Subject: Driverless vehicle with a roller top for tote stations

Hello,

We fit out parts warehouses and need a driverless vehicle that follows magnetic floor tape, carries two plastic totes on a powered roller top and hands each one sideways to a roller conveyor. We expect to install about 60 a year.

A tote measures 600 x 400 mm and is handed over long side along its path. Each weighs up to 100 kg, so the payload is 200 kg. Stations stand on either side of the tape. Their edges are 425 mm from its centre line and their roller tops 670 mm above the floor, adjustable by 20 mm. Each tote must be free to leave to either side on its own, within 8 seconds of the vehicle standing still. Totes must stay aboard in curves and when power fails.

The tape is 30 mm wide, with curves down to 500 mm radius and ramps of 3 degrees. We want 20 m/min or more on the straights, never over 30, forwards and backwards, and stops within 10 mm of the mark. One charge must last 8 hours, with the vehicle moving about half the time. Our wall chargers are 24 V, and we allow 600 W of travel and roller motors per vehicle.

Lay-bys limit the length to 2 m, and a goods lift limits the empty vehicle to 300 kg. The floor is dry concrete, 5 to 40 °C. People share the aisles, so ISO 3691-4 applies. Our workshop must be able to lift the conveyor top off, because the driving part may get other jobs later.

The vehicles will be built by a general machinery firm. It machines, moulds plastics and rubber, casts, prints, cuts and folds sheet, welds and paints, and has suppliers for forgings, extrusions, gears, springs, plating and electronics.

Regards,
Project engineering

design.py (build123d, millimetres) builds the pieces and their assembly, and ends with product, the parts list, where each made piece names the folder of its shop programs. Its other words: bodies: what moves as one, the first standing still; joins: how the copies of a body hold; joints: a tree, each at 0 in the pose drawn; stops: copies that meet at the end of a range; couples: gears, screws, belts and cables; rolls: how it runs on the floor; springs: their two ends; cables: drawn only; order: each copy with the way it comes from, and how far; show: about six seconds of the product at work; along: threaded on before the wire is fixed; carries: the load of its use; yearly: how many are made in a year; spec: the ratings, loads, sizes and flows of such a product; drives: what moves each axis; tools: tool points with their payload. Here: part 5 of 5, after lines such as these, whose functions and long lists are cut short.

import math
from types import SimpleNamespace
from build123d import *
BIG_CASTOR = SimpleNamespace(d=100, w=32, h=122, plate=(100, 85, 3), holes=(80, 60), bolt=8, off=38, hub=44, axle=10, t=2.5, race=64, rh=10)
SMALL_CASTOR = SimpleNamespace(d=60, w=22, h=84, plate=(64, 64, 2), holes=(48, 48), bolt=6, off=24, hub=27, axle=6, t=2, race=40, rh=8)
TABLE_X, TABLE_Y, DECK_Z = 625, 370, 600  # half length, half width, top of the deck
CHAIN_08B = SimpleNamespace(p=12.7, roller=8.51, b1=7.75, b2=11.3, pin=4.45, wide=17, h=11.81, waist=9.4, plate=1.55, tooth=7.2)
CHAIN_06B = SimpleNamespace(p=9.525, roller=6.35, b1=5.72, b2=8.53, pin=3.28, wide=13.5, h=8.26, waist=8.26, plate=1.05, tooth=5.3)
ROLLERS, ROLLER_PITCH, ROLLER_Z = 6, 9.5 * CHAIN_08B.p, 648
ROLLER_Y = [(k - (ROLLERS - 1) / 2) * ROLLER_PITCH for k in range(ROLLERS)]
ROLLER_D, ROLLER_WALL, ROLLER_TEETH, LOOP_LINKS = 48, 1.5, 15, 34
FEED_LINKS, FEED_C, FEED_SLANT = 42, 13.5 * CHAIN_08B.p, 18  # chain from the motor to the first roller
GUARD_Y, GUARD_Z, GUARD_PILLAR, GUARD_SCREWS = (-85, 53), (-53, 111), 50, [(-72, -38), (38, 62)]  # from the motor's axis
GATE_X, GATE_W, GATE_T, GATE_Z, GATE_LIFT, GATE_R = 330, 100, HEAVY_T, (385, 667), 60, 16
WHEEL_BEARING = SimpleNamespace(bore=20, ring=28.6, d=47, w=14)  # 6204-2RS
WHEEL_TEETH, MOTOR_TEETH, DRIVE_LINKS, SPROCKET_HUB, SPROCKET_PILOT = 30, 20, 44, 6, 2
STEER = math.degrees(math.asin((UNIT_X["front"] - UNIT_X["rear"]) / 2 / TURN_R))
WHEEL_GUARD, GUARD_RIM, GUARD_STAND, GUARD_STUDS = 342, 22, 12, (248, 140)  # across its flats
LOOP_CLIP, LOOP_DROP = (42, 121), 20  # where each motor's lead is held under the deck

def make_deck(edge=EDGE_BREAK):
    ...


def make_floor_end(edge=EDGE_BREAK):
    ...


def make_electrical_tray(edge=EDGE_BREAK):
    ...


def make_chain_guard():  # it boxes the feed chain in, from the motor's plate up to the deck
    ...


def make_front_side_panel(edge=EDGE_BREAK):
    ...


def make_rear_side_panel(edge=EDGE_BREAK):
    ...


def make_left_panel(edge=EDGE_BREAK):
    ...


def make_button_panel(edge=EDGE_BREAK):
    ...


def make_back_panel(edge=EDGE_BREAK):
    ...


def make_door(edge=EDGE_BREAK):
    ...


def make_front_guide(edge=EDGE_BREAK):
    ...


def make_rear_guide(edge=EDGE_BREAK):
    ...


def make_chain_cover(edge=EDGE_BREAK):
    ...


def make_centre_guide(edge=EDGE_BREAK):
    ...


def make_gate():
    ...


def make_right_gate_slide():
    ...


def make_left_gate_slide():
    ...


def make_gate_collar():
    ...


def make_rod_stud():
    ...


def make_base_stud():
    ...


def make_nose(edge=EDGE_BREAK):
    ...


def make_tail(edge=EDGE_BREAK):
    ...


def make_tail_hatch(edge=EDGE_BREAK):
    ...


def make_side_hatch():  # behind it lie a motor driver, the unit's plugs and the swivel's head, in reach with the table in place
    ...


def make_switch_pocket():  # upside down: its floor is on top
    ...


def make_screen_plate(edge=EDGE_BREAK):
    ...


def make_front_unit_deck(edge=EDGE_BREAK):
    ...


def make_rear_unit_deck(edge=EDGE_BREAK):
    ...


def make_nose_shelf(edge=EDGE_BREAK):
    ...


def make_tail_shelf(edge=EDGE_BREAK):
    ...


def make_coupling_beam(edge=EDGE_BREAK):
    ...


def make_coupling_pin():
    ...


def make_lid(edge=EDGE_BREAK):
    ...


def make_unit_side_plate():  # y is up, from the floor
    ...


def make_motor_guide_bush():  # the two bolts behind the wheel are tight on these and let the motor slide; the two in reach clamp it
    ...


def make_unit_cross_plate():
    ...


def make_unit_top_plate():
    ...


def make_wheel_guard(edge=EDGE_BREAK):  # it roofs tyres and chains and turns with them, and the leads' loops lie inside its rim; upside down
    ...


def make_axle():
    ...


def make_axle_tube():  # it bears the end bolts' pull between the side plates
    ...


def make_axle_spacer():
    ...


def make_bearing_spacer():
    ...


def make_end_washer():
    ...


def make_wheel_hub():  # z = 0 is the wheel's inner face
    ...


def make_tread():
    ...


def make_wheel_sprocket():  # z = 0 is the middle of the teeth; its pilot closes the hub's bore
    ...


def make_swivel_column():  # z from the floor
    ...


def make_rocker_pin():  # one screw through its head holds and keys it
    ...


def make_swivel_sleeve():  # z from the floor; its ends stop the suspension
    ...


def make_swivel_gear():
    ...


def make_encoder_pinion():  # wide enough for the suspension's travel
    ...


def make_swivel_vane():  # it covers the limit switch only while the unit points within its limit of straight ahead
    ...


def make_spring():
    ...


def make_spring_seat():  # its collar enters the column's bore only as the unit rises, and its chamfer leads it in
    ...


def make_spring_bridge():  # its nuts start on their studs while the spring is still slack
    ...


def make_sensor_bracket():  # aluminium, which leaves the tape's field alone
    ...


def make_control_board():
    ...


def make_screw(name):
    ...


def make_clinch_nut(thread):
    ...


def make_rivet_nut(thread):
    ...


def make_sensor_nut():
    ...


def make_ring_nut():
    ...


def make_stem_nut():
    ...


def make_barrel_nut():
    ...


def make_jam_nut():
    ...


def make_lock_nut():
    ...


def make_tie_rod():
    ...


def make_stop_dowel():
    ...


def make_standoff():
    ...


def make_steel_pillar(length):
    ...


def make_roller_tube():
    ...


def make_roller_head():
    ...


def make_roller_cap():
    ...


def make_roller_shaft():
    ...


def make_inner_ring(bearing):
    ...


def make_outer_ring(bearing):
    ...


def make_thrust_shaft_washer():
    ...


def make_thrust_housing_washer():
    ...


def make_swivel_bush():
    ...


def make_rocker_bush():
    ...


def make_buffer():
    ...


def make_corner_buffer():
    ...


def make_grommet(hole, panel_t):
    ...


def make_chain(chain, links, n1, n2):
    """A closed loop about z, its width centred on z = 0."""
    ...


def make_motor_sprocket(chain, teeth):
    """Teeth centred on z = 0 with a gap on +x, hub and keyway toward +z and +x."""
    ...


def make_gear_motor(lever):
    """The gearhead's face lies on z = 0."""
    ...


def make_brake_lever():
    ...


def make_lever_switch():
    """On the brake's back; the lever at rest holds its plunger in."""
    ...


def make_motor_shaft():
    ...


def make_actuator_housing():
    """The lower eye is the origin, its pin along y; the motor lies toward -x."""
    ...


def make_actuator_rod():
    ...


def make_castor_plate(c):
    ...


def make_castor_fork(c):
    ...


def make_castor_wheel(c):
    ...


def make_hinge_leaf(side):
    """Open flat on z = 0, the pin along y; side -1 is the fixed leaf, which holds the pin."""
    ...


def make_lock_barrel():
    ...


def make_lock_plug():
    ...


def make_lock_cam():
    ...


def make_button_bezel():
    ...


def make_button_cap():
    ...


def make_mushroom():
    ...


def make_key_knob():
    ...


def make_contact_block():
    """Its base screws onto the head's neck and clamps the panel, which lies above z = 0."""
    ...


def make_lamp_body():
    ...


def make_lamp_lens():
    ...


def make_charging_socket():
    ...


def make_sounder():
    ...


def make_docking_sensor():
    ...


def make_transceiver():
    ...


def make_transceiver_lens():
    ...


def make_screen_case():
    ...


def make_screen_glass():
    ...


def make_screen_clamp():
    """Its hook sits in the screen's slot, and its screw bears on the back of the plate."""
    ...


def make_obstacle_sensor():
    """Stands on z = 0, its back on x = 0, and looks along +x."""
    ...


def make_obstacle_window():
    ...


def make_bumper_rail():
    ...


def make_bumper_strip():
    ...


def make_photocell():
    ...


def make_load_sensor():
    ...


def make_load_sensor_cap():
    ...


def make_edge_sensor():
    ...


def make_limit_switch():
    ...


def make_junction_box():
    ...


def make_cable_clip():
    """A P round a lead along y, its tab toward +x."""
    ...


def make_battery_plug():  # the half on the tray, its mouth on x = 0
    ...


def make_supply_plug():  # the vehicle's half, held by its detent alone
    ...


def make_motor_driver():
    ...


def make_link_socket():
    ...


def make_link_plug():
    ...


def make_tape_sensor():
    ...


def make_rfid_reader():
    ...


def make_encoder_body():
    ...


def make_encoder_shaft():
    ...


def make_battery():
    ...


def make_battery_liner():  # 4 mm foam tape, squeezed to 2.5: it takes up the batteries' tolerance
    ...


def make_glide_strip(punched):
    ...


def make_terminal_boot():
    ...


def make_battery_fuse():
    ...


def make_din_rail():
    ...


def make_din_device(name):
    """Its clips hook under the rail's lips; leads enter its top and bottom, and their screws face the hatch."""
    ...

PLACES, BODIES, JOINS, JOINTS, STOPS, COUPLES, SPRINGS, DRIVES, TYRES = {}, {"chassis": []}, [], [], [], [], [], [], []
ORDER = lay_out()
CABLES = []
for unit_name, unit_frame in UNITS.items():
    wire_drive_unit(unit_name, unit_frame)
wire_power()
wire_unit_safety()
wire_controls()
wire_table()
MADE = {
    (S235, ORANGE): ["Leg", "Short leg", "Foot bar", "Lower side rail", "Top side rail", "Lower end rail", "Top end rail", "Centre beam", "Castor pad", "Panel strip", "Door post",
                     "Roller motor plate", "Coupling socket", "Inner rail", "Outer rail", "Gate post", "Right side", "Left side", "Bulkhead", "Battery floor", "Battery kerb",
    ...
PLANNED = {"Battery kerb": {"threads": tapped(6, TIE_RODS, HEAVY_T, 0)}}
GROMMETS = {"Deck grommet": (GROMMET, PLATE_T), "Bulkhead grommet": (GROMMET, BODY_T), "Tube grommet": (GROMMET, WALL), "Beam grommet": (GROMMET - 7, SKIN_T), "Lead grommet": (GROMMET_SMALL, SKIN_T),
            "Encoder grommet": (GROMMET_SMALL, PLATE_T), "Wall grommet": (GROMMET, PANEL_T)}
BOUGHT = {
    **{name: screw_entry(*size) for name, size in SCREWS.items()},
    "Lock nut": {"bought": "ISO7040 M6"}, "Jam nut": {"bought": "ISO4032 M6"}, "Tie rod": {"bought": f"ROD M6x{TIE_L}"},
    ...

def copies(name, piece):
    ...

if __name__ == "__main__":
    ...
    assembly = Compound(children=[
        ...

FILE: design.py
        *copies("Front unit deck", make_front_unit_deck()),  # Front unit deck
        *copies("Rear unit deck", make_rear_unit_deck()),  # Rear unit deck
        *copies("Nose shelf", make_nose_shelf()),  # Nose shelf
        *copies("Tail shelf", make_tail_shelf()),  # Tail shelf
        *copies("Coupling beam", make_coupling_beam()),  # Coupling beam
        *copies("Coupling pin", make_coupling_pin()),  # Coupling pin
        *copies("Deck", make_deck()),  # Deck
        *copies("Floor end", make_floor_end()),  # Floor end
        *copies("Front side panel", make_front_side_panel()),  # Front side panel
        *copies("Rear side panel", make_rear_side_panel()),  # Rear side panel
        *copies("Left panel", make_left_panel()),  # Left panel
        *copies("Button panel", make_button_panel()),  # Button panel
        *copies("Back panel", make_back_panel()),  # Back panel
        *copies("Door", make_door()),  # Door
        *copies("Front guide", make_front_guide()),  # Front guide
        *copies("Rear guide", make_rear_guide()),  # Rear guide
        *copies("Chain cover", make_chain_cover()),  # Chain cover
        *copies("Centre guide", make_centre_guide()),  # Centre guide
        *copies("Gate collar", make_gate_collar()),  # Gate collar
        *copies("Nose", make_nose()),  # Nose
        *copies("Tail", make_tail()),  # Tail
        *copies("Switch pocket", make_switch_pocket()),  # Switch pocket
        *copies("Screen plate", make_screen_plate()),  # Screen plate
        *copies("Tail hatch", make_tail_hatch()),  # Tail hatch
        *copies("Side hatch", make_side_hatch()),  # Side hatch
        *copies("Chain guard", make_chain_guard()),  # Chain guard
        *copies("Gate", make_gate()),  # Gate
        *copies("Electrical tray", make_electrical_tray()),  # Electrical tray
        *copies("Lid", make_lid()),  # Lid
        *copies("Unit side plate", make_unit_side_plate()),  # Unit side plate
        *copies("Unit cross plate", make_unit_cross_plate()),  # Unit cross plate
        *copies("Unit top plate", make_unit_top_plate()),  # Unit top plate
        *copies("Axle tube", make_axle_tube()),  # Axle tube
        *copies("Spring bridge", make_spring_bridge()),  # Spring bridge
        *copies("Axle spacer", make_axle_spacer()),  # Axle spacer
        *copies("Motor guide bush", make_motor_guide_bush()),  # Motor guide bush

        *copies("Bearing spacer", make_bearing_spacer()),  # Bearing spacer
        *copies("End washer", make_end_washer()),  # End washer
        *copies("Swivel sleeve", make_swivel_sleeve()),  # Swivel sleeve
        *copies("Spring seat", make_spring_seat()),  # Spring seat
        *copies("Wheel hub", make_wheel_hub()),  # Wheel hub
        *copies("Axle", make_axle()),  # Axle
        *copies("Wheel sprocket", make_wheel_sprocket()),  # Wheel sprocket
        *copies("Swivel column", make_swivel_column()),  # Swivel column
        *copies("Rocker pin", make_rocker_pin()),  # Rocker pin
        *copies("Swivel gear", make_swivel_gear()),  # Swivel gear
        *copies("Rod stud", make_rod_stud()),  # Rod stud
        *copies("Base stud", make_base_stud()),  # Base stud
        *copies("Right gate slide", make_right_gate_slide()),  # Right gate slide
        *copies("Left gate slide", make_left_gate_slide()),  # Left gate slide
        *copies("Encoder pinion", make_encoder_pinion()),  # Encoder pinion
        *copies("Swivel vane", make_swivel_vane()),  # Swivel vane
        *copies("Sensor bracket", make_sensor_bracket()),  # Sensor bracket
        *copies("Wheel guard", make_wheel_guard()),  # Wheel guard
        *copies("Tread", make_tread()),  # Tread
        *copies("Spring", make_spring()),  # Spring
        *copies("Control board", make_control_board()),  # Control board
        *copies("Panel screw, thread lock", make_screw("Panel screw, thread lock")),  # Panel screw, thread lock
        *copies("Tape sensor screw, thread lock", make_screw("Tape sensor screw, thread lock")),  # Tape sensor screw, thread lock
        *copies("Tray screw, thread lock", make_screw("Tray screw, thread lock")),  # Tray screw, thread lock
        *copies("Button screw M4x8, nylon patch", make_screw("Button screw M4x8, nylon patch")),  # Button screw M4x8, nylon patch
        *copies("Button screw M3x6, nylon patch", make_screw("Button screw M3x6, nylon patch")),  # Button screw M3x6, nylon patch
        *copies("Button screw M3x10, nylon patch", make_screw("Button screw M3x10, nylon patch")),  # Button screw M3x10, nylon patch
        *copies("Hinge screw, thread lock", make_screw("Hinge screw, thread lock")),  # Hinge screw, thread lock
        *copies("Rod screw, thread lock", make_screw("Rod screw, thread lock")),  # Rod screw, thread lock
        *copies("Base screw, thread lock", make_screw("Base screw, thread lock")),  # Base screw, thread lock
        *copies("Hub screw, thread lock", make_screw("Hub screw, thread lock")),  # Hub screw, thread lock
        *copies("Cap screw M3x10, nylon patch", make_screw("Cap screw M3x10, nylon patch")),  # Cap screw M3x10, nylon patch
        *copies("Cap screw M3x12, nylon patch", make_screw("Cap screw M3x12, nylon patch")),  # Cap screw M3x12, nylon patch
        *copies("Cap screw M3x16, nylon patch", make_screw("Cap screw M3x16, nylon patch")),  # Cap screw M3x16, nylon patch
        *copies("Cap screw M4x20, nylon patch", make_screw("Cap screw M4x20, nylon patch")),  # Cap screw M4x20, nylon patch
        *copies("Cap screw M6x8, thread lock", make_screw("Cap screw M6x8, thread lock")),  # Cap screw M6x8, thread lock
        *copies("Cap screw M6x12, thread lock", make_screw("Cap screw M6x12, thread lock")),  # Cap screw M6x12, thread lock
        *copies("Bridge bolt, thread lock", make_screw("Bridge bolt, thread lock")),  # Bridge bolt, thread lock
        *copies("Castor screw, thread lock", make_screw("Castor screw, thread lock")),  # Castor screw, thread lock
        *copies("Roller screw, thread lock", make_screw("Roller screw, thread lock")),  # Roller screw, thread lock
        *copies("End bolt, thread lock", make_screw("End bolt, thread lock")),  # End bolt, thread lock
        *copies("Flange bolt M6x12, thread lock", make_screw("Flange bolt M6x12, thread lock")),  # Flange bolt M6x12, thread lock
        *copies("Flange bolt M6x16, thread lock", make_screw("Flange bolt M6x16, thread lock")),  # Flange bolt M6x16, thread lock
        *copies("Flange bolt M6x20, thread lock", make_screw("Flange bolt M6x20, thread lock")),  # Flange bolt M6x20, thread lock
        *copies("Flange bolt M6x30, thread lock", make_screw("Flange bolt M6x30, thread lock")),  # Flange bolt M6x30, thread lock
        *copies("Set screw M4x10, nylon patch", make_screw("Set screw M4x10, nylon patch")),  # Set screw M4x10, nylon patch
        *copies("Set screw M5x8, thread lock", make_screw("Set screw M5x8, thread lock")),  # Set screw M5x8, thread lock
        *copies("Dog screw, thread lock", make_screw("Dog screw, thread lock")),  # Dog screw, thread lock
        *copies("Lock nut", make_lock_nut()),  # Lock nut
        *copies("Jam nut", make_jam_nut()),  # Jam nut
        *copies("Tie rod", make_tie_rod()),  # Tie rod
        *copies("Clinch nut M3", make_clinch_nut(3)),  # Clinch nut M3
        *copies("Clinch nut M4", make_clinch_nut(4)),  # Clinch nut M4
        *copies("Clinch nut M6", make_clinch_nut(6)),  # Clinch nut M6
        *copies("Rivet nut M4", make_rivet_nut(4)),  # Rivet nut M4
        *copies("Rivet nut M6", make_rivet_nut(6)),  # Rivet nut M6
        *copies("Stop dowel", make_stop_dowel()),  # Stop dowel
        *copies("Wheel bearing inner ring", make_inner_ring(WHEEL_BEARING)),  # Wheel bearing inner ring
        *copies("Wheel bearing outer ring", make_outer_ring(WHEEL_BEARING)),  # Wheel bearing outer ring
        *copies("Deck grommet", make_grommet(*GROMMETS["Deck grommet"])),  # Deck grommet
        *copies("Bulkhead grommet", make_grommet(*GROMMETS["Bulkhead grommet"])),  # Bulkhead grommet
        *copies("Tube grommet", make_grommet(*GROMMETS["Tube grommet"])),  # Tube grommet
        *copies("Beam grommet", make_grommet(*GROMMETS["Beam grommet"])),  # Beam grommet
        *copies("Lead grommet", make_grommet(*GROMMETS["Lead grommet"])),  # Lead grommet
        *copies("Encoder grommet", make_grommet(*GROMMETS["Encoder grommet"])),  # Encoder grommet
        *copies("Wall grommet", make_grommet(*GROMMETS["Wall grommet"])),  # Wall grommet
        *copies("Standoff", make_standoff()),  # Standoff
        *copies("Guard pillar", make_steel_pillar(GUARD_PILLAR)),  # Guard pillar
        *copies("Wheel guard pillar", make_steel_pillar(GUARD_STAND)),  # Wheel guard pillar
        *copies("Clip pillar", make_steel_pillar(LOOP_DROP)),  # Clip pillar
        *copies("Sensor nut", make_sensor_nut()),  # Sensor nut
        *copies("Ring nut", make_ring_nut()),  # Ring nut
        *copies("Stem nut", make_stem_nut()),  # Stem nut
        *copies("Barrel nut", make_barrel_nut()),  # Barrel nut
        *copies("Thrust bearing shaft washer", make_thrust_shaft_washer()),  # Thrust bearing shaft washer
        *copies("Thrust bearing housing washer", make_thrust_housing_washer()),  # Thrust bearing housing washer
        *copies("Swivel bush", make_swivel_bush()),  # Swivel bush
        *copies("Rocker bush", make_rocker_bush()),  # Rocker bush
        *copies("Buffer", make_buffer()),  # Buffer
        *copies("Corner buffer", make_corner_buffer()),  # Corner buffer
        *copies("Roller tube", make_roller_tube()),  # Roller tube
        *copies("Roller head", make_roller_head()),  # Roller head
        *copies("Roller cap", make_roller_cap()),  # Roller cap
        *copies("Roller shaft", make_roller_shaft()),  # Roller shaft
        *copies("Roller chain", make_chain(CHAIN_08B, LOOP_LINKS, ROLLER_TEETH, ROLLER_TEETH)),  # Roller chain
        *copies("Feed chain", make_chain(CHAIN_08B, FEED_LINKS, ROLLER_TEETH, ROLLER_TEETH)),  # Feed chain
        *copies("Drive chain", make_chain(CHAIN_06B, DRIVE_LINKS, WHEEL_TEETH, MOTOR_TEETH)),  # Drive chain
        *copies("Feed sprocket", make_motor_sprocket(CHAIN_08B, ROLLER_TEETH)),  # Feed sprocket
        *copies("Drive sprocket", make_motor_sprocket(CHAIN_06B, MOTOR_TEETH)),  # Drive sprocket
        *copies("Drive motor", make_gear_motor(lever=True)),  # Drive motor
        *copies("Motor shaft", make_motor_shaft()),  # Motor shaft
        *copies("Brake lever", make_brake_lever()),  # Brake lever
        *copies("Brake lever switch", make_lever_switch()),  # Brake lever switch
        *copies("Roller motor", make_gear_motor(lever=False)),  # Roller motor
        *copies("Roller motor shaft", make_motor_shaft()),  # Roller motor shaft
        *copies("Gate actuator", make_actuator_housing()),  # Gate actuator
        *copies("Gate actuator rod", make_actuator_rod()),  # Gate actuator rod
        *copies("Big castor plate", make_castor_plate(BIG_CASTOR)),  # Big castor plate
        *copies("Big castor fork", make_castor_fork(BIG_CASTOR)),  # Big castor fork
        *copies("Big castor wheel", make_castor_wheel(BIG_CASTOR)),  # Big castor wheel
        *copies("Small castor plate", make_castor_plate(SMALL_CASTOR)),  # Small castor plate
        *copies("Small castor fork", make_castor_fork(SMALL_CASTOR)),  # Small castor fork
        *copies("Small castor wheel", make_castor_wheel(SMALL_CASTOR)),  # Small castor wheel
        *copies("Hinge fixed leaf", make_hinge_leaf(-1)),  # Hinge fixed leaf
        *copies("Hinge door leaf", make_hinge_leaf(1)),  # Hinge door leaf
        *copies("Lock barrel", make_lock_barrel()),  # Lock barrel
        *copies("Lock plug", make_lock_plug()),  # Lock plug
        *copies("Lock cam", make_lock_cam()),  # Lock cam
        *copies("Red button bezel", make_button_bezel()),  # Red button bezel
        *copies("Red button cap", make_button_cap()),  # Red button cap
        *copies("Red button contacts", make_contact_block()),  # Red button contacts
        *copies("Green button bezel", make_button_bezel()),  # Green button bezel
        *copies("Green button cap", make_button_cap()),  # Green button cap
        *copies("Green button contacts", make_contact_block()),  # Green button contacts
        *copies("Stop button bezel", make_button_bezel()),  # Stop button bezel
        *copies("Stop button mushroom", make_mushroom()),  # Stop button mushroom
        *copies("Stop button contacts", make_contact_block()),  # Stop button contacts
        *copies("Key switch bezel", make_button_bezel()),  # Key switch bezel
        *copies("Key switch knob", make_key_knob()),  # Key switch knob
        *copies("Key switch contacts", make_contact_block()),  # Key switch contacts
        *copies("Release switch bezel", make_button_bezel()),  # Release switch bezel
        *copies("Release switch knob", make_key_knob()),  # Release switch knob
        *copies("Release switch contacts", make_contact_block()),  # Release switch contacts
        *copies("Sounder", make_sounder()),  # Sounder
        *copies("Lamp body", make_lamp_body()),  # Lamp body
        *copies("Lamp lens", make_lamp_lens()),  # Lamp lens
        *copies("Charging socket", make_charging_socket()),  # Charging socket
        *copies("Docking sensor", make_docking_sensor()),  # Docking sensor
        *copies("Transceiver", make_transceiver()),  # Transceiver
        *copies("Transceiver lens", make_transceiver_lens()),  # Transceiver lens
        *copies("Touch screen", make_screen_case()),  # Touch screen
        *copies("Touch screen glass", make_screen_glass()),  # Touch screen glass
        *copies("Screen clamp", make_screen_clamp()),  # Screen clamp
        *copies("Obstacle sensor", make_obstacle_sensor()),  # Obstacle sensor
        *copies("Obstacle sensor window", make_obstacle_window()),  # Obstacle sensor window
        *copies("Safety edge rail", make_bumper_rail()),  # Safety edge rail
        *copies("Safety edge strip", make_bumper_strip()),  # Safety edge strip
        *copies("Photocell", make_photocell()),  # Photocell
        *copies("Load sensor", make_load_sensor()),  # Load sensor
        *copies("Load sensor cap", make_load_sensor_cap()),  # Load sensor cap
        *copies("Edge sensor", make_edge_sensor()),  # Edge sensor
        *copies("Swivel limit switch", make_limit_switch()),  # Swivel limit switch
        *copies("Junction box", make_junction_box()),  # Junction box
        *copies("Cable clip", make_cable_clip()),  # Cable clip
        *copies("Battery plug", make_battery_plug()),  # Battery plug
        *copies("Supply plug", make_supply_plug()),  # Supply plug
        *copies("Drive motor driver", make_motor_driver()),  # Drive motor driver
        *copies("Roller motor driver", make_motor_driver()),  # Roller motor driver
        *copies("Link socket", make_link_socket()),  # Link socket
        *copies("Link plug", make_link_plug()),  # Link plug
        *copies("Tape sensor", make_tape_sensor()),  # Tape sensor
        *copies("RFID reader", make_rfid_reader()),  # RFID reader
        *copies("Encoder body", make_encoder_body()),  # Encoder body
        *copies("Encoder shaft", make_encoder_shaft()),  # Encoder shaft
        *copies("Battery", make_battery()),  # Battery
        *copies("Battery liner", make_battery_liner()),  # Battery liner
        *copies("Glide strip", make_glide_strip(punched=False)),  # Glide strip
        *copies("Punched glide strip", make_glide_strip(punched=True)),  # Punched glide strip
        *copies("Terminal boot", make_terminal_boot()),  # Terminal boot
        *copies("Battery fuse", make_battery_fuse()),  # Battery fuse
        *copies("DIN rail", make_din_rail()),  # DIN rail
        *copies("Main fuse", make_din_device("Main fuse")),  # Main fuse
        *copies("Contactor", make_din_device("Contactor")),  # Contactor
        *copies("Precharge relay", make_din_device("Precharge relay")),  # Precharge relay
        *copies("Precharge resistor", make_din_device("Precharge resistor")),  # Precharge resistor
        *copies("Safety relay", make_din_device("Safety relay")),  # Safety relay
        *copies("DC converter", make_din_device("DC converter")),  # DC converter
        *copies("Terminal block", make_din_device("Terminal block")),  # Terminal block
    ])

product = {
    "name": "Twin-bay roller-top automated guided vehicle",
    "yearly": 60,
    "pieces": {**{name: {"folder": name.lower().replace(" ", "_"), "material": material, "finish": finish, **PLANNED.get(name, {})} for (material, finish), names in MADE.items() for name in names}, **BOUGHT},
    "bodies": BODIES,
    "joins": JOINS,
    "joints": JOINTS,
    "stops": STOPS,
    "couples": COUPLES,
    "springs": SPRINGS,
    "drives": DRIVES,
    "rolls": {"along": [1, 0, 0], "wheels": TYRES},
    "tools": [{"on": f"Roller shaft-{ROLLERS * k + 3}", "at": [s * GATE_X, s * ROLLER_Y[2], ROLLER_Z], "payload_kg": 100} for k, s in enumerate((1, -1))],  # a box lies on four rollers or more, not on one shaft
    "carries": [{"on": [f"Roller tube-{ROLLERS * k + n}" for n in range(2, ROLLERS)], "newtons": 1000} for k in range(2)],
    # Battery rail, 24 V 40 A: two 12 V 55 Ah blocks, a 50 A fuse on their tray, the plug that isolates them, and the 40 A main fuse. Neither pole is joined to the frame.
    #   Live fused ways of the terminals feed the DC converter (3 A) and the brake release (3 A), and take the charging socket (20 A, 4 mm2).
    # Drive rail, 24 V 40 A: through two contactors in series; the precharge relay and its 10 ohm resistor, in series, bridge the second. The safety relay works all three coils and reads
    #   their mirror contacts. It closes the first contactor and the precharge relay, then the second contactor, and opens the precharge relay; if the drivers aren't ready after 0.5 s
    #   (29 J into a short), it opens all. With either contactor welded, the rail is still dead after a stop.
    #   Fused ways feed each unit's two drive motor drivers (20 A, 4 mm2; 7 A rated, 14 A peak each, limited to 36 A in all) and the link (15 A), and through that the two roller
    #   motor drivers (3.5 A rated, 7 A peak each) and the table's board with the gates. The drivers cut out below 21 V, which spares the batteries.
    # Logic rail, 24 V 2.5 A: the DC converter, switched by the key, feeds the safety relay, the tractor's board, the screen and the sensors; each board makes its own 3.3 V, 1 A.
    #   The link's CAN lead (CAN 1 on both boards) has no supply core, so the table is dead when the contactors are open.
    # Emergency stop, latching, straight to the safety relay: on two channels the nose's stop button, both safety edges and, through the link, the table's front and rear stop buttons;
    #   also the charging socket's pilot, the brake release and the four brake levers' switches. It opens the contactors, and the brakes close. The green button resets it.
    # Protective stop, which ends by itself 2 s after the way is clear: the relay takes the drive motor drivers' two-channel enable away, and the brakes close. The contactors stay in,
    #   so the table finishes a transfer. The leading obstacle sensor's stop zone causes it. The board asks for a direction, the drivers report theirs, and if these differ the relay stops.
    # Docking: while the board asks for it and all drivers report creep speed (0.1 m/s at most), the relay selects the sensors' short zones, 80 mm beyond the safety edges.
    #   From that speed the vehicle stops in 14 mm, which the edges' 20 mm of give also cover.
    # It travels forward and back only, since nothing watches its flanks. The tightest curve asks 48.5 degrees of each swivel; beyond 60 the vane leaves its limit switch, and the relay
    #   takes the enable away. The green button, held, then lets the unit creep back.
    # Brake release: the key switch on the tail opens the stop circuit and feeds the drivers' release inputs, so that the vehicle can be pushed. Without a battery, each brake has a lever;
    #   a lever that is left lifted leaves its switch open, and the vehicle can't be reset.
    # Each drive motor: its own driver, by a loop through the unit's junction box; 3 x 1.5 mm2 for the phases, 7 x 0.25 mm2 for Hall sensors and brake.
    #   Each loop is 300 long from its clip to its gland, and bends at 32 mm or more. Tape sensors and swivel encoders: CAN 2 and 3, looped through the drivers.
    #   Three leads run from each unit to the safety relay: the drivers' enable, direction and creep speed; the two lever switches, in series in the junction box; the swivel limit switch.
    # Tractor board: transceiver, screen and RFID reader on serial 1 to 3, direction and docking request to the safety relay on outputs 1 and 2, sounder and lamps on outputs 3 and 4,
    #   the safety relay's monitor on input 1, the slow zones on inputs 12 and 13.
    # Table board: gate actuators (0.8 A) on outputs 1 to 4 and their feedback on positions 1 to 4, roller drivers on CAN 2 and 3, docking sensors, edge sensors, load sensor
    #   and the red button on its inputs. The vehicle travels only with all four gates read as up; a gate is lowered only with its rollers at rest.
    #   Each roller driver opens its motor's spring brake only to turn the rollers; with the drive rail dead, the brake is closed.
    # The boards' sockets with 24 V are JST XH; the position inputs and CAN 1 are JST PH, so their leads fit none of those.
    # The leads are tied to the frame and to each other every 150 mm; the ties and the leads' small plugs aren't drawn
    "cables": CABLES,
    "order": ORDER,
    "show": [{"move": {"front right gate": GATE_LIFT, "front left gate": GATE_LIFT, "rear right gate": GATE_LIFT, "rear left gate": GATE_LIFT}, "seconds": 2, "steady": True},
             {"move": {"roll": 360}, "seconds": 1.2},
             {"move": {"front swivel.turn": STEER, "rear swivel.turn": -STEER}, "seconds": 0.5},
             {"move": {"front swivel.turn": 0, "rear swivel.turn": 0}, "seconds": 0.5},
             {"move": {"front right gate": 0, "rear right gate": 0}, "seconds": 2, "steady": True},
             {"move": {"front roller 1": 450, "rear roller 1": -450}, "seconds": 1, "steady": True}],
    "spec": {"size": [1763, 2 * TABLE_Y, 734], "grams": 286000, "volts": 24, "watts": 600, "run_hours": 8}}
